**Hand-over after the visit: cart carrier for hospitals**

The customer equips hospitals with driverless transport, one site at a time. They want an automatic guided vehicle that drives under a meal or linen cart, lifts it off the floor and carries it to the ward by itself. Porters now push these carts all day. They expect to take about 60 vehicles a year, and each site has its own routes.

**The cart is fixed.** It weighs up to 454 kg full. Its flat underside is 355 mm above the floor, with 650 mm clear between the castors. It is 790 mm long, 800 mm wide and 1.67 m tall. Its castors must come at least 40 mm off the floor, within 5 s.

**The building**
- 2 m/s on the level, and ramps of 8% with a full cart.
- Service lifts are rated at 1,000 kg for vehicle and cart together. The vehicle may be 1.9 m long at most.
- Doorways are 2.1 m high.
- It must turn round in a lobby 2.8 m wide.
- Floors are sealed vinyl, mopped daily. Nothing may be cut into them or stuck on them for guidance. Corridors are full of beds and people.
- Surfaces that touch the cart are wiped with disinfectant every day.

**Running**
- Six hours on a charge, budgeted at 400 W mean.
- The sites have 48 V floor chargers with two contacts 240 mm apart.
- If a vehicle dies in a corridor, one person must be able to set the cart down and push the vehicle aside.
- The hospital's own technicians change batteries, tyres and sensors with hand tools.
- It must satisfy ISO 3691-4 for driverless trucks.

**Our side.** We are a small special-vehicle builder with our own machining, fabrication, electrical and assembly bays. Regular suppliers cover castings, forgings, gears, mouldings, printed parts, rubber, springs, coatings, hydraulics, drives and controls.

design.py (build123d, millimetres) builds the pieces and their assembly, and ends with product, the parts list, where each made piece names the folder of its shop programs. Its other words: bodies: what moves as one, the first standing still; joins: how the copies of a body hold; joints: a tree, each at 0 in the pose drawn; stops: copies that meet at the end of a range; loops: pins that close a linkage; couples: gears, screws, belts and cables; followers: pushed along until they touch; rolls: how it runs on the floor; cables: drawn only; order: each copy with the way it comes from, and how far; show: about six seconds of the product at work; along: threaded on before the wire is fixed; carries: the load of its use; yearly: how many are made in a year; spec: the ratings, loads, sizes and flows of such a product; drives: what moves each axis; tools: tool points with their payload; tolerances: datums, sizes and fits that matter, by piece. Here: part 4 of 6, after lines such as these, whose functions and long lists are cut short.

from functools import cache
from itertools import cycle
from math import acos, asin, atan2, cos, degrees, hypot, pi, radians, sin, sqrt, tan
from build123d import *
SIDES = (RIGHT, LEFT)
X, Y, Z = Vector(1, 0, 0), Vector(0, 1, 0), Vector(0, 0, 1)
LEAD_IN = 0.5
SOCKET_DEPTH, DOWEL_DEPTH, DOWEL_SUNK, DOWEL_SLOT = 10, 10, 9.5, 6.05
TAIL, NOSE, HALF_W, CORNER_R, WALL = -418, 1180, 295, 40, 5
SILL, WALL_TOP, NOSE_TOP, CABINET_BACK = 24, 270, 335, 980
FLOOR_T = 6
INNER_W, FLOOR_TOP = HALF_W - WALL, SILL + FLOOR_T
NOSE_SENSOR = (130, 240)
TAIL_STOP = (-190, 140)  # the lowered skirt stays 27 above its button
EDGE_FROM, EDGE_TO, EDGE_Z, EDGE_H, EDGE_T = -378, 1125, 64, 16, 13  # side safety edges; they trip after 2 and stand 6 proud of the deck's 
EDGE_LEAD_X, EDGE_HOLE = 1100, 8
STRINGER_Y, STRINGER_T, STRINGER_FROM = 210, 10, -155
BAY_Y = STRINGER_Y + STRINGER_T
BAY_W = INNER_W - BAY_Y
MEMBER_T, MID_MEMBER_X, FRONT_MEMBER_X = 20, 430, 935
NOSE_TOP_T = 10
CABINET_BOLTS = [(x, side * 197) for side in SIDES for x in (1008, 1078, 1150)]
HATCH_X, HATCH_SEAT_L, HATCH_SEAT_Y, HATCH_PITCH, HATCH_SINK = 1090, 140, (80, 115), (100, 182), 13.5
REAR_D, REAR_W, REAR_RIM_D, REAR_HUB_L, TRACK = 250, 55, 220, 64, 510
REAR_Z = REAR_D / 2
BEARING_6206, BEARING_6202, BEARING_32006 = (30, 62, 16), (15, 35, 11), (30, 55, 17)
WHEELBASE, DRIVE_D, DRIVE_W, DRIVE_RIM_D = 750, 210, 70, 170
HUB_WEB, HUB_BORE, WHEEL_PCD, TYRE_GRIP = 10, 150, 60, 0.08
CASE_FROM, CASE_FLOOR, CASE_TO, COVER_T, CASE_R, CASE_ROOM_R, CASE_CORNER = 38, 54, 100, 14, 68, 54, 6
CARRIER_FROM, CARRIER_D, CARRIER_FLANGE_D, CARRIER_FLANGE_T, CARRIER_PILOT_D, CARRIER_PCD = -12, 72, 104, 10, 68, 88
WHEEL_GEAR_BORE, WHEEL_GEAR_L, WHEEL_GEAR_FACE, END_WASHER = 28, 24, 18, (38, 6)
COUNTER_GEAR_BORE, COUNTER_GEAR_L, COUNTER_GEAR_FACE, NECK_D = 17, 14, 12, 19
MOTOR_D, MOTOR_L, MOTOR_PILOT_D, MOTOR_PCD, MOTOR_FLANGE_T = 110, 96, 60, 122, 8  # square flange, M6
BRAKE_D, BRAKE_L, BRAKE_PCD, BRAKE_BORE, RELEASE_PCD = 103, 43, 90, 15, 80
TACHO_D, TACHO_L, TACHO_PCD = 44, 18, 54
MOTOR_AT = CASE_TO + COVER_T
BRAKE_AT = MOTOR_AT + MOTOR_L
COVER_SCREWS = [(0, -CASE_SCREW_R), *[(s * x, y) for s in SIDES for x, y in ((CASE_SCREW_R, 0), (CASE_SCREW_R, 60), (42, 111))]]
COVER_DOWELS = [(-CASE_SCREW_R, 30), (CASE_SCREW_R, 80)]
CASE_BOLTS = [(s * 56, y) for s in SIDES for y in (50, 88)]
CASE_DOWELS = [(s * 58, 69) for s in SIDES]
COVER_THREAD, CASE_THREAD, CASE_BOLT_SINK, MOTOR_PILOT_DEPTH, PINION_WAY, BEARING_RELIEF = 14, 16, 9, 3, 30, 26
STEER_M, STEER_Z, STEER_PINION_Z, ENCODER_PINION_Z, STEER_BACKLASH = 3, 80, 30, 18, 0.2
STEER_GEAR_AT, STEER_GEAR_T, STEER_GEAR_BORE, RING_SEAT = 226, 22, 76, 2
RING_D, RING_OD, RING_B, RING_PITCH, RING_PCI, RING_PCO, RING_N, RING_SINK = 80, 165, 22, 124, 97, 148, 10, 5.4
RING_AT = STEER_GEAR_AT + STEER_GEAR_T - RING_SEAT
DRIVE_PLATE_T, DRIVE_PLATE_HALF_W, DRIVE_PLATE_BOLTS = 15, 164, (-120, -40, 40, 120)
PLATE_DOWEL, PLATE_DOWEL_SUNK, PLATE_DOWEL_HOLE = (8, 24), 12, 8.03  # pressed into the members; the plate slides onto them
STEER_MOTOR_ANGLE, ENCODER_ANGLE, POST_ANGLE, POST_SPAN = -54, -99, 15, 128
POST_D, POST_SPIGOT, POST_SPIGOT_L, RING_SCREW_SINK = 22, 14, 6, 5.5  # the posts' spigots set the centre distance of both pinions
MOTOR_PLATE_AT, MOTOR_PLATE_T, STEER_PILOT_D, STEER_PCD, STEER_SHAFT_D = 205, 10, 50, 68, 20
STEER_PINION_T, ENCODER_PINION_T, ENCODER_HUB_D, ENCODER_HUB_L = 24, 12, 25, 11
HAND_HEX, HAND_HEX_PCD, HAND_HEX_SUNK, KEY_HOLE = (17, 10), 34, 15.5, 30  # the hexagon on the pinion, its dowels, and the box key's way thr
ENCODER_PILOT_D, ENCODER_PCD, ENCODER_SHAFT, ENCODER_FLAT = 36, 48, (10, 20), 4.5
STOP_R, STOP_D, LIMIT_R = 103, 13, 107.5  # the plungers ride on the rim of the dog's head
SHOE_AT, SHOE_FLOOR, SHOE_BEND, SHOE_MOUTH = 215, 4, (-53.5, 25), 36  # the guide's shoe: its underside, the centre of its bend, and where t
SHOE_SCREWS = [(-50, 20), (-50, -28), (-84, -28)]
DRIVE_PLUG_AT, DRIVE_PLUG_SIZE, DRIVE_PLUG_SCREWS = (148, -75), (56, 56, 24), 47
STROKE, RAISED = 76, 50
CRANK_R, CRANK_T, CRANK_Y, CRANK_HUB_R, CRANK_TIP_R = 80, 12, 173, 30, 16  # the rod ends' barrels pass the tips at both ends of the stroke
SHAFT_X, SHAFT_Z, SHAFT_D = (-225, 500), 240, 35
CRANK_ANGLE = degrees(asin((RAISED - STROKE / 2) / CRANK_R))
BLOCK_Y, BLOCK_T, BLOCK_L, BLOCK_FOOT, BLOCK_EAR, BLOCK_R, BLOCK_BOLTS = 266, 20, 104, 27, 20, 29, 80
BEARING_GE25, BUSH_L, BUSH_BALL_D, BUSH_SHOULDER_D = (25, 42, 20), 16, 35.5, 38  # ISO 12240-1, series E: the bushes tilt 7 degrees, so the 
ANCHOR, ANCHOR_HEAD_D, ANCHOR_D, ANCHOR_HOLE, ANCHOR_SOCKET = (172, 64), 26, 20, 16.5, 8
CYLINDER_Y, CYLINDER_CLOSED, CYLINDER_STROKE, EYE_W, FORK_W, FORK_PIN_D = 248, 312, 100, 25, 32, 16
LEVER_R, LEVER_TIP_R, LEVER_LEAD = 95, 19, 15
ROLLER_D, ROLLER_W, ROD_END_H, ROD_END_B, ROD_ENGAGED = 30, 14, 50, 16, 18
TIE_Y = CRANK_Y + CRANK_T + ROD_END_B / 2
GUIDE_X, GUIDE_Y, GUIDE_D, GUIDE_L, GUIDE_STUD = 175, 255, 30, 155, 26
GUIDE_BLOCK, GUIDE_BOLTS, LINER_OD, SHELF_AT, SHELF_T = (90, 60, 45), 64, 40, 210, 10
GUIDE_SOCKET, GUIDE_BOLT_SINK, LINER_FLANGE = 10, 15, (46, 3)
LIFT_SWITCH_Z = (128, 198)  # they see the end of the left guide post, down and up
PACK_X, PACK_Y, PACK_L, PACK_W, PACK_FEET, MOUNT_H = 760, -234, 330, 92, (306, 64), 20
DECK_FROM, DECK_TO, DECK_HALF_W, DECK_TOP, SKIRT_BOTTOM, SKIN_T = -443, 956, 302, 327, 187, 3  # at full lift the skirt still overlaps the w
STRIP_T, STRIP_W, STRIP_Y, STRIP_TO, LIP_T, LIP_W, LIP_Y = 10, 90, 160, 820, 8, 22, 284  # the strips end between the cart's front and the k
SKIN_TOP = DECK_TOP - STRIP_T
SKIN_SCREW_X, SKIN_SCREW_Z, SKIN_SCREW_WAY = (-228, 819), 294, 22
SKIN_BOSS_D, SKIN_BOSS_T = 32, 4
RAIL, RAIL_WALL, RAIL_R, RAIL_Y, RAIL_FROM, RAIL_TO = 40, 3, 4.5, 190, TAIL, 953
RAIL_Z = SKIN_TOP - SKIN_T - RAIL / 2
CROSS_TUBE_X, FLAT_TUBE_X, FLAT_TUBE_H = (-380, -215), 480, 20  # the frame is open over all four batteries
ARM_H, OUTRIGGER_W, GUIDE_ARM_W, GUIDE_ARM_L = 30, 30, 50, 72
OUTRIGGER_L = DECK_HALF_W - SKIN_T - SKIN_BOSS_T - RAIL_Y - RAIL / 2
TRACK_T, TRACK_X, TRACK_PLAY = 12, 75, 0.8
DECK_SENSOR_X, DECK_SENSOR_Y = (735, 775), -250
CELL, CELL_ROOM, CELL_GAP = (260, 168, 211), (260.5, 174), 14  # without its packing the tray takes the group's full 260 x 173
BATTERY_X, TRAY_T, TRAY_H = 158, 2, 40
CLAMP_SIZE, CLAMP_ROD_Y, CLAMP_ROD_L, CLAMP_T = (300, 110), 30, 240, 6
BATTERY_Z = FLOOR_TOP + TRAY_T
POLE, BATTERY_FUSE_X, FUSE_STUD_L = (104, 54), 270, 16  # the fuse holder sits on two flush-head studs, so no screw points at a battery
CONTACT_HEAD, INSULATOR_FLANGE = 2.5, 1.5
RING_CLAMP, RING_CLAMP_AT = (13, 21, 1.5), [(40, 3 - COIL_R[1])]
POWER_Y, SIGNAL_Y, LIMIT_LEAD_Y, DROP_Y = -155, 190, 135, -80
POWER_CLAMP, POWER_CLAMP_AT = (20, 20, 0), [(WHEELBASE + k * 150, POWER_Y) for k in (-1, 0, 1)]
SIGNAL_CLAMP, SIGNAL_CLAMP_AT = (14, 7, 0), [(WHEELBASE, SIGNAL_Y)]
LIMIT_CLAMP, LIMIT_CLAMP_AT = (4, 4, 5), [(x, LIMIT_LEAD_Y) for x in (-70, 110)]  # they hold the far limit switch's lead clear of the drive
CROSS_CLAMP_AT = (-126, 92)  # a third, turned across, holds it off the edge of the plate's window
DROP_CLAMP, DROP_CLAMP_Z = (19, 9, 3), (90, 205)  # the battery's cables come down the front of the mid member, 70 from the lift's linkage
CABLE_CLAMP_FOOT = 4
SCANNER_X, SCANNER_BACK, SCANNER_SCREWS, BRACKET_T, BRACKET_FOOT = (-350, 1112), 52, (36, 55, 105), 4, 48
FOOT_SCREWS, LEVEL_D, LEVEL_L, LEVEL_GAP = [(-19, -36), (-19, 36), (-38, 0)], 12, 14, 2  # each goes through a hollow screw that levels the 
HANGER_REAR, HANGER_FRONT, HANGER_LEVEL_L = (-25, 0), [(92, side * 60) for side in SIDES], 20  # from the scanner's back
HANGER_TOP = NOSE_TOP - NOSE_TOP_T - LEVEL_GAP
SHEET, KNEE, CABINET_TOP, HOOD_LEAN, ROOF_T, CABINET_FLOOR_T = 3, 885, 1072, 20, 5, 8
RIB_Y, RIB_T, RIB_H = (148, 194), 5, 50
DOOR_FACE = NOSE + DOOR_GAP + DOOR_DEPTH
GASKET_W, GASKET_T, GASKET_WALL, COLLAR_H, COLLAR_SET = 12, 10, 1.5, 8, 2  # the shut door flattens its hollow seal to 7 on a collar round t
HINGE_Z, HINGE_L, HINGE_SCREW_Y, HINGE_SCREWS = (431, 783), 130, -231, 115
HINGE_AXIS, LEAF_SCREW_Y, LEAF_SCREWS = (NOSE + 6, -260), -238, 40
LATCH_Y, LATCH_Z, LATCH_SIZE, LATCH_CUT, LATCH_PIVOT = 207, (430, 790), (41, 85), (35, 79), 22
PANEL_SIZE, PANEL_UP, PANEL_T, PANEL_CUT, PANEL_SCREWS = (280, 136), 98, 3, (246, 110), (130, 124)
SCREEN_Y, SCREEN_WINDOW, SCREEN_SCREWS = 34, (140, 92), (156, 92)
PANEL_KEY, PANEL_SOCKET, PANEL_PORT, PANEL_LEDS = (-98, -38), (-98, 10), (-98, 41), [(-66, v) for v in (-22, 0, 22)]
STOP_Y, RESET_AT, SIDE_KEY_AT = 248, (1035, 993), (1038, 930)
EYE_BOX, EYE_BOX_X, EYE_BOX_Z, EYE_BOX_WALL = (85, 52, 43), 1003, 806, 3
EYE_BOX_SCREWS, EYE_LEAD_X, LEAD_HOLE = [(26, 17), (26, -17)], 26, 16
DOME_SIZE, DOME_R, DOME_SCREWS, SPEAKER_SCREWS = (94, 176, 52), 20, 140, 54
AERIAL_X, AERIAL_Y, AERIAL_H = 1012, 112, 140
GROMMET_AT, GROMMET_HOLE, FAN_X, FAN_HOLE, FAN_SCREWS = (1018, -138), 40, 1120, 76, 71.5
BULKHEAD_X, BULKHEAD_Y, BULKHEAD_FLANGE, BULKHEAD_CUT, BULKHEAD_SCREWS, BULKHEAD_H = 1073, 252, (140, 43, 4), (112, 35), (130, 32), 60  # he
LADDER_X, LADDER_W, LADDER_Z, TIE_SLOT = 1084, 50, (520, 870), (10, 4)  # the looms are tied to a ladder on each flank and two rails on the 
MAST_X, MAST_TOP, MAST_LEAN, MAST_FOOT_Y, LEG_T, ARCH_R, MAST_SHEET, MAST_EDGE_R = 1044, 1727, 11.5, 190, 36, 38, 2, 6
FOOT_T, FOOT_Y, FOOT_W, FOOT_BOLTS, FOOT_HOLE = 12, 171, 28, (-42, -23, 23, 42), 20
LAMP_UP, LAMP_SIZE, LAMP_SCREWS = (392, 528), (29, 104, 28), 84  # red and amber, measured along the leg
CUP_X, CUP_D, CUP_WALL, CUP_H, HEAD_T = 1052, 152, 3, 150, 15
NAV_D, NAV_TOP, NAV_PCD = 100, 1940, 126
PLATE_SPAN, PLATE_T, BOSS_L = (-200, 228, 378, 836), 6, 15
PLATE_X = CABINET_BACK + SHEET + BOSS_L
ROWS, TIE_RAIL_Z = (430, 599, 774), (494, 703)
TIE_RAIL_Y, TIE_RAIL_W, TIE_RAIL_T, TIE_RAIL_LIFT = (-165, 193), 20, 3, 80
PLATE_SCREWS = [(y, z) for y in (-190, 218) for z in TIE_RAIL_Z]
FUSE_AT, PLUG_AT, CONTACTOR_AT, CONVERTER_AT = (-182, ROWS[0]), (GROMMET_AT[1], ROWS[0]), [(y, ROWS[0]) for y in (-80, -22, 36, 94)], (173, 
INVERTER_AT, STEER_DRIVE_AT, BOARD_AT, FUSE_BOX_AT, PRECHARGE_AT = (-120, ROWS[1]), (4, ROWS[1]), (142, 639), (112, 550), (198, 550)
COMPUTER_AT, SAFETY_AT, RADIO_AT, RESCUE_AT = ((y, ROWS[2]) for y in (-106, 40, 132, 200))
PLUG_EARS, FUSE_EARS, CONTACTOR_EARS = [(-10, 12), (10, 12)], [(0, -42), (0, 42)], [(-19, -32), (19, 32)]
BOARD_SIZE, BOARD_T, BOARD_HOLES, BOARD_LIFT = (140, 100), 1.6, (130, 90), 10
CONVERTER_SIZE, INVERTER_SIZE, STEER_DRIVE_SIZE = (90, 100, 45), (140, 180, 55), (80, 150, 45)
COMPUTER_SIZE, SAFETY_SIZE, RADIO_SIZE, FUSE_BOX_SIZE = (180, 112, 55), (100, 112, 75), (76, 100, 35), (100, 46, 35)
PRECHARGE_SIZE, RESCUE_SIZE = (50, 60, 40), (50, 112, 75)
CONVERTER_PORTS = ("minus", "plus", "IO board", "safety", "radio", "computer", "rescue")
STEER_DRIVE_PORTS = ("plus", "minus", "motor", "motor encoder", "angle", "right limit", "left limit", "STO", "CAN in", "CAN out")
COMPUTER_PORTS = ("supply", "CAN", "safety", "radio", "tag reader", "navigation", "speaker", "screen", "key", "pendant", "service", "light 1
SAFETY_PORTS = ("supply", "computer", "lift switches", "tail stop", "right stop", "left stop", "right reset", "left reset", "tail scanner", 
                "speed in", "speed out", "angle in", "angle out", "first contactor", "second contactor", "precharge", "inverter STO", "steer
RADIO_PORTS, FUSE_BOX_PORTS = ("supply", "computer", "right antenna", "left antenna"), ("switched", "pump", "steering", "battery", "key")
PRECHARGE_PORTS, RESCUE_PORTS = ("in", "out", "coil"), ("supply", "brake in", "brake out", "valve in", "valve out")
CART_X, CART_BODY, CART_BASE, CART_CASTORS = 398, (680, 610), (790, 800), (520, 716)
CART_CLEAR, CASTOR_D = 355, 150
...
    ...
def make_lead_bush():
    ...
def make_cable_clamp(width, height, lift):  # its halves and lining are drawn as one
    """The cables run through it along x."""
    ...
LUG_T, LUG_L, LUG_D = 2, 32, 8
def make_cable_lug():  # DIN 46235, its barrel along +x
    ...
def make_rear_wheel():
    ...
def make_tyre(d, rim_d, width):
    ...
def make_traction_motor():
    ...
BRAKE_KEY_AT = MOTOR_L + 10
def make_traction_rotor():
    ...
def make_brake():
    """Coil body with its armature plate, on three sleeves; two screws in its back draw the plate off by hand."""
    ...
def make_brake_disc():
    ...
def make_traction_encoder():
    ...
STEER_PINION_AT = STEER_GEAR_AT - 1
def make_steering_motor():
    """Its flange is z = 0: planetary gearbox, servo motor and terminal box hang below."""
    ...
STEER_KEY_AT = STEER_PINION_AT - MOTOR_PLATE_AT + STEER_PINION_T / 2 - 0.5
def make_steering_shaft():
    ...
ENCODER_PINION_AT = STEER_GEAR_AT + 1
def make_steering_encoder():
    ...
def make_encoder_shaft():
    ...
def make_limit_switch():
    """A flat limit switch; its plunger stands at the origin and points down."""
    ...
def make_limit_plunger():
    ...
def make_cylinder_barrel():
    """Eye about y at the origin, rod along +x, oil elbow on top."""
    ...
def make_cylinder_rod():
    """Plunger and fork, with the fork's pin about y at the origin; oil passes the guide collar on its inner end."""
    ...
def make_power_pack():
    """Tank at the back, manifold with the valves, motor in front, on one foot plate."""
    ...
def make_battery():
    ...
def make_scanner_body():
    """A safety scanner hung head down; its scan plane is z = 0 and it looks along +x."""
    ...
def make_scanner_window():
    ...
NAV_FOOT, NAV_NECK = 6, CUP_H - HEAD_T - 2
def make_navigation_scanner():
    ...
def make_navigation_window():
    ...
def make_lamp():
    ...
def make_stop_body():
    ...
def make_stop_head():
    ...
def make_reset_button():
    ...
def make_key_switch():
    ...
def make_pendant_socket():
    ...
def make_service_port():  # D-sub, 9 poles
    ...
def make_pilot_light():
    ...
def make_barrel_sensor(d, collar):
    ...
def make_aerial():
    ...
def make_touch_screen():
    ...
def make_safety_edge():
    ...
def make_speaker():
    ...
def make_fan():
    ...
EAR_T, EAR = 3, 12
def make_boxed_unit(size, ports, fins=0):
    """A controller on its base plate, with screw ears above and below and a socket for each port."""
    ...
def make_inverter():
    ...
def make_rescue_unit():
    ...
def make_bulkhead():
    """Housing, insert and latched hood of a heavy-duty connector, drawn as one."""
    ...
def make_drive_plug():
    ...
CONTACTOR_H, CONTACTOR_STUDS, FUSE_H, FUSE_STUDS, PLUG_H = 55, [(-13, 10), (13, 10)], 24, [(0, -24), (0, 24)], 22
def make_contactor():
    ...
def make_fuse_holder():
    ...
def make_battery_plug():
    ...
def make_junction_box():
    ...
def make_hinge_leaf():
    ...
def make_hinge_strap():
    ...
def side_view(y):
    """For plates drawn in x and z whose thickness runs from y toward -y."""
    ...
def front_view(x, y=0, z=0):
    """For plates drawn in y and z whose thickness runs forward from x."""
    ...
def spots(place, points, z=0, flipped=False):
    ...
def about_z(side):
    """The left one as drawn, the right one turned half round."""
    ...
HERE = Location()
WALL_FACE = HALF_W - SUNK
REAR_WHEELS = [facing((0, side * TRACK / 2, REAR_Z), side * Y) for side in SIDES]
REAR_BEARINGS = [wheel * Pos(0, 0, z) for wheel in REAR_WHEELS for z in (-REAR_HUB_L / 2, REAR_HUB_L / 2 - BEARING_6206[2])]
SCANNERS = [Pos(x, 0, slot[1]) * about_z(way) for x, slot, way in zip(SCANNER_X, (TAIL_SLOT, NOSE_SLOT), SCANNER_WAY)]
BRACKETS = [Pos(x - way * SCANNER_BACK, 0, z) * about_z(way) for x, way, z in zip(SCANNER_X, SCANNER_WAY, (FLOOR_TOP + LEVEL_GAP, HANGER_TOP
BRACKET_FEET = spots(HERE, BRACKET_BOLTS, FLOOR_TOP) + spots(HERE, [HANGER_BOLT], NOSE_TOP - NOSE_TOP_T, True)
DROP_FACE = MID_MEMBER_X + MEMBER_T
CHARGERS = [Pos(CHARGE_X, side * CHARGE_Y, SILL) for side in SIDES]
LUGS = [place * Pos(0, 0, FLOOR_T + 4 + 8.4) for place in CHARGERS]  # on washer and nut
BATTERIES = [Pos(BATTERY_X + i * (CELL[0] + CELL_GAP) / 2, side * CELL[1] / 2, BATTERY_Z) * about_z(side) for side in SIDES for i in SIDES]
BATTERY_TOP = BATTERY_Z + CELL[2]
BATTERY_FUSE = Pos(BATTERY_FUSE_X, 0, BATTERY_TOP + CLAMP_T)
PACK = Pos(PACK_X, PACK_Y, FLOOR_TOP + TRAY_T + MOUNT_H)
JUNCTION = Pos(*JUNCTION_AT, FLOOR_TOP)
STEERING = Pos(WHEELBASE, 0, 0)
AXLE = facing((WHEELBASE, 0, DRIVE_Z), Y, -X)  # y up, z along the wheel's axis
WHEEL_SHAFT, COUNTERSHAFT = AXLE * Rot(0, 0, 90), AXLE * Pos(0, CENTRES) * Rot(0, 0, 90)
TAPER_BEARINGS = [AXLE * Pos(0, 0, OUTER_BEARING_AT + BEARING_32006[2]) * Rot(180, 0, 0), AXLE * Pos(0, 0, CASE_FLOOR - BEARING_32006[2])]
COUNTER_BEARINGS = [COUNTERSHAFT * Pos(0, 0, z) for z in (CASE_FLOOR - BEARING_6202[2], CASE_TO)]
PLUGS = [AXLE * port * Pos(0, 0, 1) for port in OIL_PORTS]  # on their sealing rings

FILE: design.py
MOTOR, BRAKE, TACHO = (AXLE * Pos(0, 0, z) for z in (MOTOR_AT, BRAKE_AT, BRAKE_AT + BRAKE_L))
ROTOR = MOTOR * Rot(0, 0, 90)
STEER_MOTOR = STEERING * Pos(*STEER_MOTOR_AT, MOTOR_PLATE_AT) * Rot(0, 0, POST_ANGLE)
STEER_SHAFT = STEERING * Pos(*STEER_MOTOR_AT, MOTOR_PLATE_AT) * Rot(0, 0, STEER_MOTOR_ANGLE + 180 + 180 / STEER_PINION_Z)
STEER_PINION = STEER_SHAFT * Pos(0, 0, STEER_PINION_AT - MOTOR_PLATE_AT)
ENCODER = STEER_MOTOR * Pos(ENCODER_ON_PLATE)
ENCODER_PINION = STEERING * Pos(*ENCODER_AT, ENCODER_PINION_AT) * Rot(0, 0, ENCODER_ANGLE + 180 + 180 / ENCODER_PINION_Z)
DRIVE_PLATE_TOP = WALL_TOP + DRIVE_PLATE_T
DRIVE_PLUG = STEERING * Pos(*DRIVE_PLUG_AT, DRIVE_PLATE_TOP)
CLAMP_FEET = [*spots(HERE, FLOOR_CLAMP_SCREWS, FLOOR_TOP), *spots(front_view(DROP_FACE), DROP_CLAMP_SCREWS),
              *spots(STEERING, clamp_ears(RING_CLAMP, RING_CLAMP_AT), DRIVE_PLATE_TOP), *spots(STEERING, LIMIT_CLAMP_SCREWS, WALL_TOP, True)]
LIMIT_CLAMPS = [*spots(STEERING, LIMIT_CLAMP_AT, WALL_TOP, True), STEERING * facing((*CROSS_CLAMP_AT, WALL_TOP), -Z, Y)]

ROLLER_AT, TIE_AT, FORK_AT = polar(CRANK_R, CRANK_ANGLE), polar(CRANK_R, CRANK_ANGLE - 90), polar(LEVER_R, CRANK_ANGLE + LEVER_LEAD - 90)


def on_cranks(at, y, inward=False):
    """A place on each of the four cranks, rear right first, with its z pointing outward or inward."""
    return [facing((x + at[0], side * y, SHAFT_Z + at[1]), side * (-Y if inward else Y), X) for x in SHAFT_X for side in SIDES]


FORK = Vector(SHAFT_X[1] + FORK_AT[0], -CYLINDER_Y, SHAFT_Z + FORK_AT[1])
CYLINDER_EYE = Vector(ANCHOR[0], -CYLINDER_Y, ANCHOR[1])
CYLINDER_WAY = (FORK - CYLINDER_EYE).normalized()
CYLINDER_TILT = Rot(0, -degrees(asin(CYLINDER_WAY.Z)), 0)
ROD_ENDS = [place * Rot(0, 0, 180 * (k // 2)) for k, place in enumerate(on_cranks(TIE_AT, TIE_Y))]
BLOCKS = [facing((x, side * (BLOCK_Y + BLOCK_T), SHAFT_Z), -side * Y, side * X) for x in SHAFT_X for side in SIDES]
BUSHES = [place * Pos(0, 0, BLOCK_T - BUSH_L / 2) for place in BLOCKS]
GUIDES = [Pos(GUIDE_X, side * GUIDE_Y, SHELF_AT + SHELF_T) for side in SIDES]
LIFT_SWITCHES = [facing((GUIDE_X + GUIDE_D / 2 + 2, GUIDE_Y, z), X) for z in LIFT_SWITCH_Z]
SWITCH_PLATE_X, LIFT_SWITCH_L = GUIDE_X + 43, 45
DECK = Pos(0, 0, RAISED)
ARM_Y = RAIL_Y + RAIL / 2
DECK_SENSORS = [DECK * Pos(x, DECK_SENSOR_Y, SKIN_TOP - 23) for x in DECK_SENSOR_X]
OUTRIGGERS = [DECK * facing((x, side * ARM_Y, SKIN_SCREW_Z), side * Y, X) for x in SKIN_SCREW_X for side in SIDES]

ROOF = Pos(0, 0, CABINET_TOP)
MAST = Pos(MAST_X, 0, CABINET_TOP)
CUP = Pos(CUP_X, 0, MAST_TOP)
LAMPS = [[MAST * about_z(side) * LEG_FACE.location * Pos(0, up) for side in SIDES] for up in LAMP_UP]
LAMP_HOLES = [place for pair in LAMPS for lamp in pair for place in spots(lamp, circle_of(LAMP_SCREWS, 2, 90))]
PANEL = SLOPE.location * Pos(0, PANEL_UP, SHEET)
PANEL_FACE = PANEL * Pos(0, 0, PANEL_T)
EYE_BOXES = [facing((EYE_BOX_X, side * HALF_W, EYE_BOX_Z), side * Y, X) for side in SIDES]
EYES = [box * facing((-EYE_BOX[0] / 2, 0, EYE_HEIGHT), -X) for box in EYE_BOXES]
STOPS = [*(ROOF * Pos(MAST_X, side * STOP_Y) for side in SIDES), facing((TAIL, *TAIL_STOP), -X)]
RESETS = [facing((RESET_AT[0], side * HALF_W, RESET_AT[1]), side * Y) for side in SIDES]
KEYS = [facing((SIDE_KEY_AT[0], -HALF_W, SIDE_KEY_AT[1]), -Y, X), PANEL_FACE * Pos(*PANEL_KEY)]
SOCKET = PANEL_FACE * Pos(*PANEL_SOCKET)
BUTTONS = list(zip([*STOPS, *RESETS, *KEYS, SOCKET], (ROOF_T, ROOF_T, WALL, SHEET, SHEET, SHEET, PANEL_T, PANEL_T)))  # with the wall that each is clamped to
AERIALS = [ROOF * Pos(AERIAL_X, side * AERIAL_Y) for side in SIDES]
NOSE_EYE = facing((NOSE, *NOSE_SENSOR), X)
PLATE = front_view(PLATE_X + PLATE_T)
BOARD = PLATE * Pos(*BOARD_AT, BOARD_LIFT)
FAN = Pos(FAN_X, 0, NOSE_TOP)
BULKHEADS = spots(HERE, BULKHEAD_AT, NOSE_TOP)
SERVICE_PORT = PANEL_FACE * Pos(*PANEL_PORT)
HINGES = [Pos(*HINGE_AXIS, z) for z in HINGE_Z]
LATCHES = [front_view(DOOR_FACE, LATCH_Y, z + LATCH_PIVOT) for z in LATCH_Z]
CART = Pos(CART_X, 0, DECK_TOP + RAISED)
CASTORS = spots(CART, corners(*CART_CASTORS), CASTOR_D / 2 - CART_CLEAR)


def each(places, piece):
    return [place * piece for place in places]


def under(places, depth):
    """The same places seen from behind a wall of that thickness."""
    return [place * Pos(0, 0, -depth) * Rot(180, 0, 0) for place in places]


if __name__ == "__main__":
    assembly = Compound(children=[
        Pos(0, 0, SILL) * make_floor(),  # Floor-1
        HERE * make_right_wall(),  # Right wall-1
        HERE * make_left_wall(),  # Left wall-1
        *each([side_view(-STRINGER_Y), side_view(BAY_Y)], make_stringer()),  # Stringer
        *each([front_view(STRINGER_FROM, side * (BAY_Y + BAY_W / 2), FLOOR_TOP) for side in SIDES], make_gusset()),  # Gusset
        front_view(MID_MEMBER_X) * make_mid_member(),  # Mid member-1
        front_view(FRONT_MEMBER_X) * make_front_member(),  # Front member-1
        Pos(TAIL + WALL, 0, WALL_TOP) * make_tail_beam(),  # Tail beam-1
        *each([Pos(x, side * INNER_W, SHAFT_Z - BLOCK_FOOT) * about_z(side) for x in SHAFT_X for side in SIDES], make_ledge()),  # Ledge
        *each([guide * Pos(0, 0, -SHELF_T) for guide in GUIDES], make_guide_shelf()),  # Guide shelf
        front_view(SWITCH_PLATE_X, GUIDE_Y) * make_switch_plate(),  # Switch plate-1
        front_view(CABINET_BACK) * make_nose_back(),  # Nose back-1
        Pos(0, 0, NOSE_TOP - NOSE_TOP_T) * make_nose_top(),  # Nose top-1
        *each([Pos(HATCH_X, 0, FLOOR_TOP) * about_z(side) for side in SIDES], make_hatch_seat()),  # Hatch seat
        Pos(0, 0, SILL) * make_nose_hatch(),  # Nose hatch-1
        *each(spots(HERE, HATCH_SCREWS, SILL, True), make_sunk_screw(6, 12)),  # Hatch screw, thread lock
        *each(BULKHEADS, make_bulkhead()),  # Bulkhead connector
        *each(spots(HERE, BULKHEAD_HOLES, NOSE_TOP + BULKHEAD_FLANGE[2]), make_cap_screw(4, 12)),  # Bulkhead screw
        front_view(CABINET_BACK - GUARD_T) * make_finger_guard(),  # Finger guard-1
        Pos(BATTERY_X, 0, FLOOR_TOP) * make_battery_tray(),  # Battery tray-1

        *each([Pos(BATTERY_X + i * (CELL[0] + CELL_GAP) / 2, 0, FLOOR_TOP) * about_z(side) * side_view(CELL_ROOM[1]) for side in SIDES for i in SIDES], make_battery_packing()),  # Battery packing
        *each([front_view(BATTERY_X - CELL_GAP / 2, side * (CLAMP_ROD_Y + CELL_ROOM[1]) / 2, FLOOR_TOP) for side in SIDES], make_battery_divider()),  # Battery divider
        *each([Pos(x + MEMBER_T / 2, side * RAIL_Y, WALL_TOP) for x in (TAIL + WALL, FRONT_MEMBER_X) for side in SIDES], make_rest_pad()),  # Rest pad
        *each([side_view(-HALF_W) * Pos(0, EDGE_Z), side_view(HALF_W) * Pos(0, EDGE_Z) * Rot(180, 0, 0)], make_safety_edge()),  # Safety edge
        *each([facing((EDGE_LEAD_X, side * INNER_W, EDGE_Z), -side * Y) for side in SIDES], make_lead_bush()),  # Lead bush

        *each(REAR_WHEELS, make_rear_wheel()),  # Rear wheel
        *each(REAR_WHEELS, make_tyre(REAR_D, REAR_RIM_D, REAR_W)),  # Rear tread
        *each(REAR_BEARINGS, make_ball_bearing(BEARING_6206, False)),  # Rear bearing outer
        *each(REAR_BEARINGS, make_ball_bearing(BEARING_6206, True)),  # Rear bearing inner
        *each([wheel * Pos(0, 0, BEARING_6206[2] - REAR_HUB_L / 2) for wheel in REAR_WHEELS], make_wheel_spacer()),  # Wheel spacer
        *each(under(REAR_WHEELS, REAR_HUB_L / 2), make_thrust_ring()),  # Thrust ring
        *each([facing((0, side * WALL_FACE, REAR_Z), -side * Y, X) for side in SIDES], make_rear_axle()),  # Rear axle
        *each([facing((0, side * STRINGER_Y, REAR_Z), -side * Y) for side in SIDES], ring(37, 21, 3)),  # Axle washer
        *each([facing((0, side * (STRINGER_Y - 3), REAR_Z), -side * Y, X) for side in SIDES], make_lock_nut(20)),  # Axle nut

        *each(CHARGERS, make_charge_insulator()),  # Charge insulator
        *each([place * Pos(0, 0, -INSULATOR_FLANGE) for place in CHARGERS], make_charge_contact()),  # Charge contact
        *each([place * Pos(0, 0, FLOOR_T) for place in CHARGERS], ring(40, 10.5, 4)),  # Insulating washer
        *each([place * Pos(0, 0, FLOOR_T + 4) for place in CHARGERS], make_nut(10, 16, 8.4)),  # Contact nut
        *each(LUGS, make_cable_lug()),  # Cable lug
        *each([place * Pos(0, 0, LUG_T) for place in LUGS], make_nut(10, 16, 5)),  # Lug nut
        BRACKETS[0] * make_tail_scanner_bracket(),  # Tail scanner bracket-1
        BRACKETS[1] * make_nose_scanner_bracket(),  # Nose scanner bracket-1
        *each([foot * Pos(0, 0, LEVEL_L) for foot in BRACKET_FEET], make_cap_screw(6, 20)),  # Bracket screw, thread lock
        *each(BRACKET_FEET, make_levelling_screw(LEVEL_L)),  # Levelling screw
        *each([foot * Pos(0, 0, LEVEL_GAP + BRACKET_T) for foot in BRACKET_FEET] + spots(HERE, HANGER_BOLTS, NOSE_TOP), make_nut(LEVEL_D, 17, 4)),  # Levelling nut
        *each(spots(HERE, HANGER_BOLTS, HANGER_TOP), make_levelling_screw(HANGER_LEVEL_L)),  # Nose levelling screw
        *each(spots(HERE, HANGER_BOLTS, HANGER_TOP + HANGER_LEVEL_L), make_cap_screw(6, 25)),  # Nose bracket screw, thread lock
        *each(SCANNERS, make_scanner_body()),  # Safety scanner
        *each(SCANNERS, make_scanner_window()),  # Safety scanner window
        *each([s * facing((-SCANNER_BACK - BRACKET_T, i * SCANNER_SCREWS[0], z), -X) for s in SCANNERS for i in SIDES for z in SCANNER_SCREWS[1:]], make_cap_screw(5, 10)),  # Scanner screw, thread lock
        NOSE_EYE * make_barrel_sensor(30, 2),  # Nose sensor-1
        *each(under([NOSE_EYE], WALL), make_nut(30, 36, 5)),  # Nose sensor nut
        JUNCTION * make_junction_box(),  # Junction box-1
        *each(spots(JUNCTION, JUNCTION_EARS, 5), make_cap_screw(5, 10)),  # Junction screw
        *each(spots(HERE, POWER_CLAMP_AT, FLOOR_TOP), make_cable_clamp(*POWER_CLAMP)),  # Power cable clamp
        *each(spots(HERE, SIGNAL_CLAMP_AT, FLOOR_TOP), make_cable_clamp(*SIGNAL_CLAMP)),  # Signal cable clamp
        *each([facing((DROP_FACE, DROP_Y, z), X, Z) for z in DROP_CLAMP_Z], make_cable_clamp(*DROP_CLAMP)),  # Battery cable clamp
        *each(spots(STEERING, RING_CLAMP_AT, DRIVE_PLATE_TOP), make_cable_clamp(*RING_CLAMP)),  # Motor cable clamp
        *each(LIMIT_CLAMPS, make_cable_clamp(*LIMIT_CLAMP)),  # Limit cable clamp
        DRIVE_PLUG * make_drive_plug(),  # Drive connector-1
        *each(spots(STEERING, DRIVE_PLUG_HOLES, DRIVE_PLATE_TOP + EAR_T), make_cap_screw(4, 12)),  # Drive connector screw
        *each([foot * Pos(0, 0, CABLE_CLAMP_FOOT) for foot in CLAMP_FEET], make_cap_screw(5, 10)),  # Cable clamp screw, thread lock

        Pos(PACK_X, PACK_Y, FLOOR_TOP) * make_drip_tray(),  # Drip tray-1
        *each(spots(HERE, PACK_MOUNTS, FLOOR_TOP + TRAY_T), make_rubber_mount()),  # Rubber mount
        PACK * make_power_pack(),  # Power pack-1
        *each(spots(PACK, corners(*PACK_FEET), 4), make_cap_screw(6, 10)),  # Pack screw, thread lock
        Pos(CYLINDER_EYE) * CYLINDER_TILT * make_cylinder_barrel(),  # Cylinder barrel-1
        Pos(FORK) * CYLINDER_TILT * make_cylinder_rod(),  # Cylinder rod-1
        facing((ANCHOR[0], -WALL_FACE, ANCHOR[1]), Y, X) * make_anchor_pin(),  # Anchor pin-1
        facing((ANCHOR[0], -BAY_Y, ANCHOR[1]), -Y) * make_anchor_spacer(),  # Anchor spacer-1
        facing((ANCHOR[0], -STRINGER_Y, ANCHOR[1]), Y, X) * make_lock_nut(16),  # Anchor nut-1
        *each([facing((x, 0, SHAFT_Z), Y) for x in SHAFT_X], make_lift_shaft()),  # Lift shaft
        *each([side_view(y) * Pos(x, SHAFT_Z) * Rot(0, 0, CRANK_ANGLE) for x in SHAFT_X for y in (-CRANK_Y, CRANK_Y + CRANK_T)], make_bell_crank()),  # Bell crank
        side_view(CRANK_T / 2 - CYLINDER_Y) * Pos(SHAFT_X[1], SHAFT_Z) * Rot(0, 0, CRANK_ANGLE + LEVER_LEAD - 90) * make_lift_lever(),  # Lift lever-1
        facing(FORK - Y * CRANK_T / 2, Y) * ring(FORK_PIN_D + 2, FORK_PIN_D, CRANK_T),  # Lever bush-1
        facing(FORK + Y * FORK_W / 2, Y) * make_fork_pin(),  # Fork pin-1
        facing(FORK - Y * (FORK_W / 2 + 0.32), -Y, -X) * make_e_clip(),  # Fork clip-1
        *each(BLOCKS, make_bush_block()),  # Bush block
        *each(BUSHES, make_spherical_bush(False)),  # Shaft bush
        *each(BUSHES, make_spherical_bush(True)),  # Shaft bush ball
        *each([place * facing((s * BLOCK_BOLTS / 2, BLOCK_EAR - BLOCK_FOOT, BLOCK_T / 2), Y) for place in BLOCKS for s in SIDES], make_cap_screw(10, 40)),  # Block screw
        *each([facing((SHAFT_X[0] + TIE_AT[0] + ROD_END_H - ROD_ENGAGED, side * TIE_Y, SHAFT_Z + TIE_AT[1]), X) for side in SIDES], make_tie_rod()),  # Tie rod
        *each(ROD_ENDS, make_rod_end()),  # Rod end
        *each(ROD_ENDS, make_rod_end_ball()),  # Rod end ball
        *each([place * facing((ROD_END_H, 0, 0), X, Y) for place in ROD_ENDS], make_nut(12, 18, 6)),  # Jam nut
        *each(on_cranks(TIE_AT, CRANK_Y, True), make_cap_screw(12, 45)),  # Tie bolt
        *each(on_cranks(TIE_AT, TIE_Y + ROD_END_B / 2), make_lock_nut(12)),  # Tie nut
        *each(on_cranks(ROLLER_AT, CRANK_Y, True), make_roller_stud()),  # Roller stud
        *each(on_cranks(ROLLER_AT, CRANK_Y, True), make_roller()),  # Lift roller
        *each(on_cranks(ROLLER_AT, CRANK_Y + CRANK_T), make_nut(12, 18, 10.8)),  # Roller nut, thread lock
        *each(GUIDES, make_guide_block()),  # Guide block
        *each(GUIDES, make_guide_liner()),  # Guide liner
        *each([p for guide in GUIDES for p in spots(guide, circle_of(GUIDE_BOLTS, 2), GUIDE_BLOCK[2] - GUIDE_BOLT_SINK)], make_cap_screw(10, 40)),  # Guide screw
        *each(under(LIFT_SWITCHES, 0), make_stud(12, LIFT_SWITCH_L)),  # Lift switch
        *each([front_view(SWITCH_PLATE_X + WALL, GUIDE_Y, z) for z in LIFT_SWITCH_Z], make_nut(12, 17, 4)),  # Lift switch nut

        AXLE * make_gear_case(),  # Gear case-1
        AXLE * make_bearing_carrier(),  # Bearing carrier-1
        *each(spots(AXLE, circle_of(CARRIER_PCD, 6), CASE_FROM - CARRIER_FLANGE_T, True), make_cap_screw(8, 25)),  # Carrier screw, thread lock
        *each(TAPER_BEARINGS, make_taper_bearing(False)),  # Wheel bearing cup
        *each(TAPER_BEARINGS, make_taper_bearing(True)),  # Wheel bearing cone
        AXLE * Pos(0, 0, CARRIER_FROM + 1) * make_shaft_seal(),  # Shaft seal-1
        WHEEL_SHAFT * make_wheel_shaft(),  # Wheel shaft-1
        *each([WHEEL_SHAFT * about_z(side) * Pos(WHEEL_GEAR_BORE / 2 - WHEEL_KEY[3], 0, WHEEL_KEY_AT) for side in SIDES], make_key(WHEEL_KEY)),  # Wheel key
        WHEEL_SHAFT * Pos(0, 0, WHEEL_GEAR_END) * Rot(180, 0, 0) * make_wheel_gear(),  # Wheel gear-1
        WHEEL_SHAFT * Pos(0, 0, TIGHT_END) * make_cone_spacer(),  # Cone spacer-1
        WHEEL_SHAFT * Pos(0, 0, WHEEL_GEAR_END) * make_end_washer(),  # End washer-1
        WHEEL_SHAFT * Pos(0, 0, WHEEL_GEAR_END + END_WASHER[1]) * make_sunk_screw(8, 20),  # End screw, thread lock-1
        WHEEL_SHAFT * Pos(0, 0, -DRIVE_W / 2) * make_wheel_hub(),  # Wheel hub-1
        WHEEL_SHAFT * make_tyre(DRIVE_D, DRIVE_RIM_D, DRIVE_W),  # Drive tyre-1
        *each(spots(WHEEL_SHAFT, circle_of(WHEEL_PCD, 6), -DRIVE_W / 2, True), make_cap_screw(8, 20)),  # Wheel screw, thread lock
        *each(COUNTER_BEARINGS, make_ball_bearing(BEARING_6202, False)),  # Counter bearing outer
        *each(COUNTER_BEARINGS, make_ball_bearing(BEARING_6202, True)),  # Counter bearing inner
        COUNTERSHAFT * make_countershaft(),  # Countershaft-1
        COUNTERSHAFT * Pos(COUNTER_GEAR_BORE / 2 - COUNTER_KEY[3], 0, COUNTER_KEY_AT) * make_key(COUNTER_KEY),  # Counter key-1
        COUNTERSHAFT * Pos(0, 0, COUNTER_GEAR_AT) * make_counter_gear(),  # Counter gear-1
        COUNTERSHAFT * Pos(0, 0, CASE_FROM + LEAD_IN) * make_core_plug(),  # Core plug-1
        AXLE * Pos(0, 0, CASE_TO) * make_gear_cover(),  # Gear cover-1
        *each(spots(AXLE, COVER_DOWELS, CASE_TO - DOWEL_SUNK) + spots(STEERING, CASE_DOWELS, STEER_GEAR_AT - DOWEL_SUNK), make_dowel(6, 20)),  # Dowel
        *each(spots(AXLE, COVER_SCREWS, MOTOR_AT), make_cap_screw(6, 25)),  # Cover screw
        *each([plug * Pos(0, 0, -1) for plug in PLUGS], ring(14, 10.2, 1)),  # Oil plug ring
        *each(PLUGS[:2], make_oil_plug()),  # Oil plug
        PLUGS[2] * make_breather(),  # Breather-1
        MOTOR * make_traction_motor(),  # Traction motor-1
        ROTOR * make_traction_rotor(),  # Traction rotor-1
        WHEEL_SHAFT * make_motor_pinion(),  # Motor pinion-1
        WHEEL_SHAFT * facing((0, 0, CROSS_PIN_AT), X, Z) * make_spring_pin(),  # Pinion pin-1
        *each(spots(MOTOR, circle_of(MOTOR_PCD, 4, 45), MOTOR_FLANGE_T), make_cap_screw(6, 20)),  # Motor screw, thread lock
        ROTOR * Pos(BRAKE_BORE / 2 - BRAKE_KEY[3], 0, BRAKE_KEY_AT) * make_key(BRAKE_KEY),  # Brake key-1
        BRAKE * Rot(0, 0, 90) * make_brake_disc(),  # Brake disc-1
        BRAKE * make_brake(),  # Brake-1
        *each(spots(BRAKE, circle_of(BRAKE_PCD, 3, 90), BRAKE_L - 5), make_cap_screw(5, 50)),  # Brake screw
        TACHO * make_traction_encoder(),  # Traction encoder-1
        *each(spots(TACHO, circle_of(TACHO_PCD, 2), 2), make_cap_screw(3, 8)),  # Traction encoder screw

        STEERING * Pos(0, 0, STEER_GEAR_AT) * make_steering_gear(),  # Steering gear-1
        STEERING * make_cable_guide(),  # Cable guide-1
        *each(spots(STEERING, SHOE_SCREWS, SHOE_AT, True), make_cap_screw(4, 20)),  # Cable guide screw, thread lock
        *each(spots(STEERING, CASE_BOLTS, RING_AT - CASE_BOLT_SINK), make_cap_screw(8, 25)),  # Case screw
        STEERING * Pos(0, STOP_R, STEER_GEAR_AT + STEER_GEAR_T) * ring(STOP_D, 8.4, 6),  # Stop collar-1
        STEERING * Pos(0, STOP_R, STEER_GEAR_AT + STEER_GEAR_T + 6) * make_cap_screw(8, 25),  # Steering dog, thread lock-1
        STEERING * Pos(0, 0, RING_AT) * make_steering_ring(False),  # Steering bearing outer-1
        STEERING * Pos(0, 0, RING_AT) * make_steering_ring(True),  # Steering bearing inner-1
        *each(spots(STEERING, OUTER_RING_BOLTS, RING_AT + RING_B - RING_SINK), make_cap_screw(5, 30)),  # Outer ring screw
        STEERING * Pos(0, 0, RING_AT + RING_B) * make_ring_spacer(),  # Ring spacer-1
        STEERING * Pos(0, 0, WALL_TOP) * make_drive_plate(),  # Drive plate-1
        *each(spots(STEERING, INNER_RING_BOLTS, DRIVE_PLATE_TOP - RING_SCREW_SINK), make_cap_screw(5, 30)),  # Inner ring screw
        *each(spots(STEERING, PLATE_BOLTS, DRIVE_PLATE_TOP), make_cap_screw(10, 30)),  # Drive plate screw
        *each(spots(STEERING, PLATE_DOWELS, WALL_TOP - PLATE_DOWEL_SUNK), make_dowel(*PLATE_DOWEL)),  # Drive plate dowel
        *each(spots(STEERING, STOP_POSTS, WALL_TOP, True), ring(STOP_D, 8.4, 6)),  # Stop collar
        *each(spots(STEERING, STOP_POSTS, WALL_TOP - 6, True), make_cap_screw(8, 20)),  # Steering stop, thread lock
        *each([STEERING * Pos(0, 0, WALL_TOP) * place for place in LIMIT_SWITCHES], make_limit_switch()),  # Limit switch
        *each([STEERING * Pos(0, 0, WALL_TOP) * place for place in LIMIT_SWITCHES], make_limit_plunger()),  # Limit plunger
        *each(spots(STEERING, LIMIT_SCREWS, WALL_TOP - 6, True), make_cap_screw(3, 12)),  # Limit switch screw
        STEER_MOTOR * make_motor_plate(),  # Motor plate-1
        *each(spots(STEERING, POSTS, MOTOR_PLATE_AT + MOTOR_PLATE_T), make_motor_post()),  # Motor post
        *each(spots(STEERING, POSTS, DRIVE_PLATE_TOP) + spots(STEERING, POSTS, MOTOR_PLATE_AT, True), ring(20, 10.5, 2)),  # Post washer
        *each(spots(STEERING, POSTS, DRIVE_PLATE_TOP + 2), make_cap_screw(10, 100)),  # Post screw
        *each(spots(STEERING, POSTS, MOTOR_PLATE_AT - 2, True), make_lock_nut(10)),  # Post nut
        STEER_MOTOR * make_steering_motor(),  # Steering motor-1
        STEER_SHAFT * make_steering_shaft(),  # Steering motor shaft-1
        *each(spots(STEER_MOTOR, circle_of(STEER_PCD, 4, 45), MOTOR_PLATE_T), make_cap_screw(6, 20)),  # Steering motor screw
        STEER_SHAFT * Pos(STEER_SHAFT_D / 2 - STEER_KEY[3], 0, STEER_KEY_AT) * make_key(STEER_KEY),  # Steering key-1
        STEER_PINION * make_steering_pinion(),  # Steering pinion-1
        *each(spots(STEER_PINION, circle_of(HAND_HEX_PCD, 2, 90), STEER_PINION_T - HAND_HEX_SUNK), make_dowel(6, 20)),  # Hexagon dowel
        STEER_PINION * Pos(0, 0, STEER_PINION_T) * make_steering_hexagon(),  # Steering hexagon-1
        STEER_PINION * Pos(0, 0, STEER_PINION_T + 3) * make_cap_screw(6, 16),  # Pinion screw, thread lock-1
        ENCODER * make_steering_encoder(),  # Steering encoder-1
        ENCODER_PINION * Pos(0, 0, MOTOR_PLATE_AT - ENCODER_PINION_AT) * make_encoder_shaft(),  # Steering encoder shaft-1
        *each(spots(ENCODER, circle_of(ENCODER_PCD, 3), MOTOR_PLATE_T), make_cap_screw(4, 16)),  # Steering encoder screw, thread lock
        ENCODER_PINION * make_encoder_pinion(),  # Encoder pinion-1
        ENCODER_PINION * facing((ENCODER_FLAT + 8, 0, -ENCODER_HUB_L / 2), X) * make_set_screw(4, 8),  # Encoder set screw, thread lock-1

        *each(BATTERIES, make_battery()),  # Battery
        Pos(BATTERY_X, 0, BATTERY_TOP) * make_battery_clamp(),  # Battery clamp-1
        *each(spots(HERE, CLAMP_RODS, SILL + CLAMP_ROD_L), make_stud(6, CLAMP_ROD_L)),  # Clamp rod
        *each(spots(HERE, CLAMP_RODS, BATTERY_Z), make_nut(6, 10, 5.2)),  # Rod jam nut
        *each(spots(HERE, CLAMP_RODS, BATTERY_TOP + CLAMP_T), make_lock_nut(6)),  # Clamp nut
        BATTERY_FUSE * make_fuse_holder(),  # Battery fuse-1
        *each(spots(BATTERY_FUSE, FUSE_EARS, -CLAMP_T), make_clinch_stud(FUSE_STUD_L)),  # Battery fuse stud
        *each(spots(BATTERY_FUSE, FUSE_EARS, EAR_T), make_lock_nut(4)),  # Battery fuse nut

        *each([DECK * facing(((RAIL_FROM + RAIL_TO) / 2, side * RAIL_Y, RAIL_Z), X, Y) for side in SIDES], make_deck_rail()),  # Deck rail
        *each([DECK * facing((x, 0, RAIL_Z), Y, X) for x in CROSS_TUBE_X], make_cross_tube()),  # Cross tube
        DECK * facing((FLAT_TUBE_X, 0, SKIN_TOP - SKIN_T - FLAT_TUBE_H / 2), Y, X) * make_flat_tube(),  # Flat tube-1
        *each(OUTRIGGERS, make_outrigger()),  # Outrigger
        *each([DECK * Pos(GUIDE_X, side * ARM_Y, RAIL_Z - ARM_H / 2) * about_z(side) for side in SIDES], make_guide_arm()),  # Guide arm
        *each([DECK * Pos(GUIDE_X, side * GUIDE_Y, RAIL_Z - ARM_H / 2) for side in SIDES], make_guide_post()),  # Guide post
        *each([side_view(y) * Pos(x + TRACK_X, SHAFT_Z + ROLLER_AT[1]) for x in SHAFT_X for y in (RAIL / 2 + TRACK_T - RAIL_Y, RAIL_Y - RAIL / 2)], make_roller_track()),  # Roller track
        DECK * Pos(0, 0, SKIN_TOP - 23 - WALL) * make_sensor_tab(),  # Sensor tab-1
        DECK_SENSORS[0] * make_barrel_sensor(18, 22),  # Cart sensor-1
        DECK_SENSORS[1] * make_barrel_sensor(18, 22),  # Tag reader-1
        DECK * Pos(0, 0, SKIN_TOP) * make_deck_skin(),  # Deck skin-1
        DECK * front_view(DECK_TO - SKIN_T) * make_deck_upstand(),  # Deck upstand-1
        *each([place * Pos(0, 0, OUTRIGGER_L) for place in OUTRIGGERS], make_skin_boss()),  # Skin boss
        DECK * Pos(0, 0, SKIRT_BOTTOM) * make_tail_filler(),  # Tail filler-1
        *each([place * Pos(0, 0, OUTRIGGER_L + SKIN_BOSS_T) for place in OUTRIGGERS], make_button_screw(8, 20)),  # Deck screw, thread lock
        *each([DECK * Pos(0, side * STRIP_Y, SKIN_TOP) for side in SIDES], make_deck_strip()),  # Deck strip
        *each([DECK * Pos(0, side * LIP_Y, SKIN_TOP) for side in SIDES], make_edge_strip()),  # Edge strip
        DECK * Pos(*KEY_AT, SKIN_TOP) * make_key_plug(),  # Key plug-1

        HERE * make_cabinet_shell(),  # Cabinet shell-1
        HERE * make_cabinet_hood(),  # Cabinet hood-1
        *each([front_view(NOSE, y + s * GASKET_W / 2) for y, s in zip(COLLAR[:2], SIDES)], make_collar_post()),  # Collar post
        *each([front_view(NOSE, 0, z + s * GASKET_W / 2) for z, s in zip(COLLAR[2:], SIDES)], make_collar_rail()),  # Collar rail
        front_view(CABINET_BACK) * make_cabinet_back(),  # Cabinet back-1
        ROOF * Pos(0, 0, -ROOF_T) * make_cabinet_roof(),  # Cabinet roof-1

        *each([side_view(side * y + RIB_T / 2) for side in SIDES for y in RIB_Y], make_roof_rib()),  # Roof rib
        Pos(0, 0, NOSE_TOP) * make_cabinet_floor(),  # Cabinet floor-1
        *each(spots(front_view(PLATE_X - BOSS_L), PLATE_SCREWS), make_plate_boss()),  # Plate boss
        *each([front_view(LADDER_X, side * (INSIDE_W - LADDER_W / 2)) for side in SIDES], make_tie_ladder()),  # Tie ladder
        *each(spots(HERE, CABINET_BOLTS, NOSE_TOP + CABINET_FLOOR_T), make_cap_screw(10, 20)),  # Cabinet screw, thread lock
        *each(under(spots(front_view(NOSE), LEAF_HOLES) + spots(PANEL, PANEL_HOLES), SHEET) + under(LAMP_HOLES, MAST_SHEET), make_clinch_nut()),  # Clinch nut
        Pos(*GROMMET_AT, NOSE_TOP - NOSE_TOP_T) * make_grommet(GROMMET_HOLE, NOSE_TOP_T, 3, 34),  # Grommet-1
        *each([MAST * Pos(0, side * FOOT_Y, -ROOF_T) for side in SIDES], make_grommet(FOOT_HOLE, ROOF_T + FOOT_T, 1.5, 17)),  # Mast grommet
        *each([box * Pos(EYE_LEAD_X, 0, -SHEET) for box in EYE_BOXES], make_grommet(LEAD_HOLE, SHEET, 1, 13)),  # Eye grommet
        FAN * make_fan(),  # Fan-1
        *each(spots(FAN, corners(FAN_SCREWS, FAN_SCREWS), 25), make_cap_screw(4, 30)),  # Fan screw

        *each([MAST * about_z(side) for side in SIDES], make_mast_leg()),  # Mast leg
        MAST * make_mast_liner(),  # Mast liner-1
        *each([MAST * Pos(0, side * FOOT_Y) for side in SIDES], make_mast_foot()),  # Mast foot
        *each(spots(ROOF, FOOT_HOLES, -ROOF_T, True), make_cap_screw(8, 16)),  # Mast screw, thread lock
        CUP * make_mast_head(),  # Mast head-1
        CUP * Pos(0, 0, HEAD_T) * make_navigation_scanner(),  # Navigation scanner-1
        CUP * Pos(0, 0, HEAD_T) * make_navigation_window(),  # Navigation scanner window-1
        *each(spots(CUP, circle_of(NAV_PCD, 3), HEAD_T + NAV_FOOT), make_cap_screw(5, 16)),  # Navigation screw
        CUP * make_scanner_cup(),  # Scanner cup-1
        CUP * Pos(0, 0, CUP_H) * make_cup_ring(),  # Cup ring-1
        *each([CUP * place for place in CUP_SCREWS], make_sunk_screw(3, 12)),  # Cup screw
        *each(LAMPS[0], make_lamp()),  # Red lamp
        *each(LAMPS[1], make_lamp()),  # Amber lamp
        *each([place * Pos(0, 0, 13) for place in LAMP_HOLES], make_button_screw(4, 20)),  # Lamp screw
        MAST * make_speaker(),  # Speaker-1
        *each(spots(MAST, corners(SPEAKER_SCREWS, SPEAKER_SCREWS), 3), make_button_screw(4, 8)),  # Speaker screw, thread lock
        MAST * make_speaker_cover(),  # Speaker cover-1
        *each(spots(MAST, circle_of(DOME_SCREWS, 2, 90), -ROOF_T, True), make_tapping_screw(16)),  # Speaker cover screw
        *each(AERIALS, make_aerial()),  # Antenna
        *each(under(AERIALS, ROOF_T), make_nut(12, 17, 4)),  # Antenna nut

        *each(STOPS, make_stop_body()),  # Emergency stop body
        *each(STOPS, make_stop_head()),  # Emergency stop button
        *each(RESETS, make_reset_button()),  # Reset button
        *each(KEYS, make_key_switch()),  # Key switch
        SOCKET * make_pendant_socket(),  # Pendant socket-1
        SERVICE_PORT * make_service_port(),  # Service port-1
        *each(spots(PANEL_FACE, PORT_HOLES, 1), make_button_screw(3, 6)),  # Service port screw, thread lock
        *each([under([place], wall)[0] for place, wall in BUTTONS], ring(29, 22, 6)),  # Button nut
        PANEL * make_operator_panel(),  # Operator panel-1
        *each(spots(PANEL_FACE, PANEL_HOLES), make_button_screw(4, 8)),  # Panel screw, thread lock
        PANEL * Pos(SCREEN_Y, 0) * make_touch_screen(),  # Touch screen-1
        *each(spots(PANEL_FACE, SCREEN_HOLES), make_button_screw(4, 10)),  # Screen screw, thread lock
        *each(spots(PANEL_FACE, PANEL_LEDS), make_pilot_light()),  # Pilot light
        *each(under(spots(PANEL_FACE, PANEL_LEDS), PANEL_T), make_nut(8, 11, 4)),  # Pilot light nut
        *each(EYE_BOXES, make_sensor_box()),  # Sensor box
        *each(EYES, make_barrel_sensor(18, 2)),  # Photo eye
        *each(under(EYES, EYE_WALL), make_nut(18, 24, 4)),  # Photo eye nut
        *each([p for box in EYE_BOXES for p in spots(box, EYE_BOX_SCREWS, -SHEET, True)], make_tapping_screw(16)),  # Sensor box screw

        front_view(PLATE_X) * make_electrical_plate(),  # Electrical plate-1
        *each(spots(PLATE, PLATE_SCREWS), make_cap_screw(6, 16)),  # Electrical plate screw, thread lock
        PLATE * Pos(*PLUG_AT) * make_battery_plug(),  # Battery plug-1
        *each(spots(PLATE, on_unit(PLUG_AT, PLUG_EARS), PLUG_H), make_cap_screw(4, 30)),  # Plug screw
        PLATE * Pos(*FUSE_AT) * make_fuse_holder(),  # Main fuse-1
        PLATE * Pos(*FUSE_BOX_AT) * make_boxed_unit(FUSE_BOX_SIZE, FUSE_BOX_PORTS),  # Fuse box-1
        PLATE * Pos(*PRECHARGE_AT) * make_boxed_unit(PRECHARGE_SIZE, PRECHARGE_PORTS),  # Precharge unit-1
        PLATE * Pos(*RESCUE_AT) * make_rescue_unit(),  # Rescue unit-1
        *each(spots(PLATE, CONTACTOR_AT), make_contactor()),  # Contactor
        PLATE * Pos(*CONVERTER_AT) * make_boxed_unit(CONVERTER_SIZE, CONVERTER_PORTS, 7),  # Converter-1
        PLATE * Pos(*INVERTER_AT) * make_inverter(),  # Traction inverter-1
        PLATE * Pos(*STEER_DRIVE_AT) * make_boxed_unit(STEER_DRIVE_SIZE, STEER_DRIVE_PORTS, 5),  # Steering drive-1
        PLATE * Pos(*COMPUTER_AT) * make_boxed_unit(COMPUTER_SIZE, COMPUTER_PORTS, 13),  # Vehicle computer-1
        PLATE * Pos(*SAFETY_AT) * make_boxed_unit(SAFETY_SIZE, SAFETY_PORTS),  # Safety controller-1
        PLATE * Pos(*RADIO_AT) * make_boxed_unit(RADIO_SIZE, RADIO_PORTS),  # Radio-1
        *each(spots(PLATE, UNIT_SCREWS, EAR_T), make_cap_screw(4, 8)),  # Unit screw, thread lock
        *each(spots(PLATE, BOARD_POSTS), make_standoff(3, 5.5, BOARD_LIFT)),  # Standoff
        BOARD * make_io_board(),  # IO board-1
        *each(spots(BOARD, corners(*BOARD_HOLES), BOARD_T), make_cap_screw(3, 8)),  # Board screw
        *each(spots(PLATE, TIE_POSTS), make_standoff(5, 8, TIE_RAIL_LIFT)),  # Tie rail post
        *each([PLATE * Pos(0, z, TIE_RAIL_LIFT) for z in TIE_RAIL_Z], make_tie_rail()),  # Tie rail
        *each(spots(PLATE, TIE_POSTS, TIE_RAIL_LIFT + TIE_RAIL_T), make_cap_screw(5, 10)),  # Tie rail screw

        *each(HINGES, make_hinge_leaf()),  # Hinge leaf
        *each(HINGES, make_hinge_strap()),  # Hinge strap
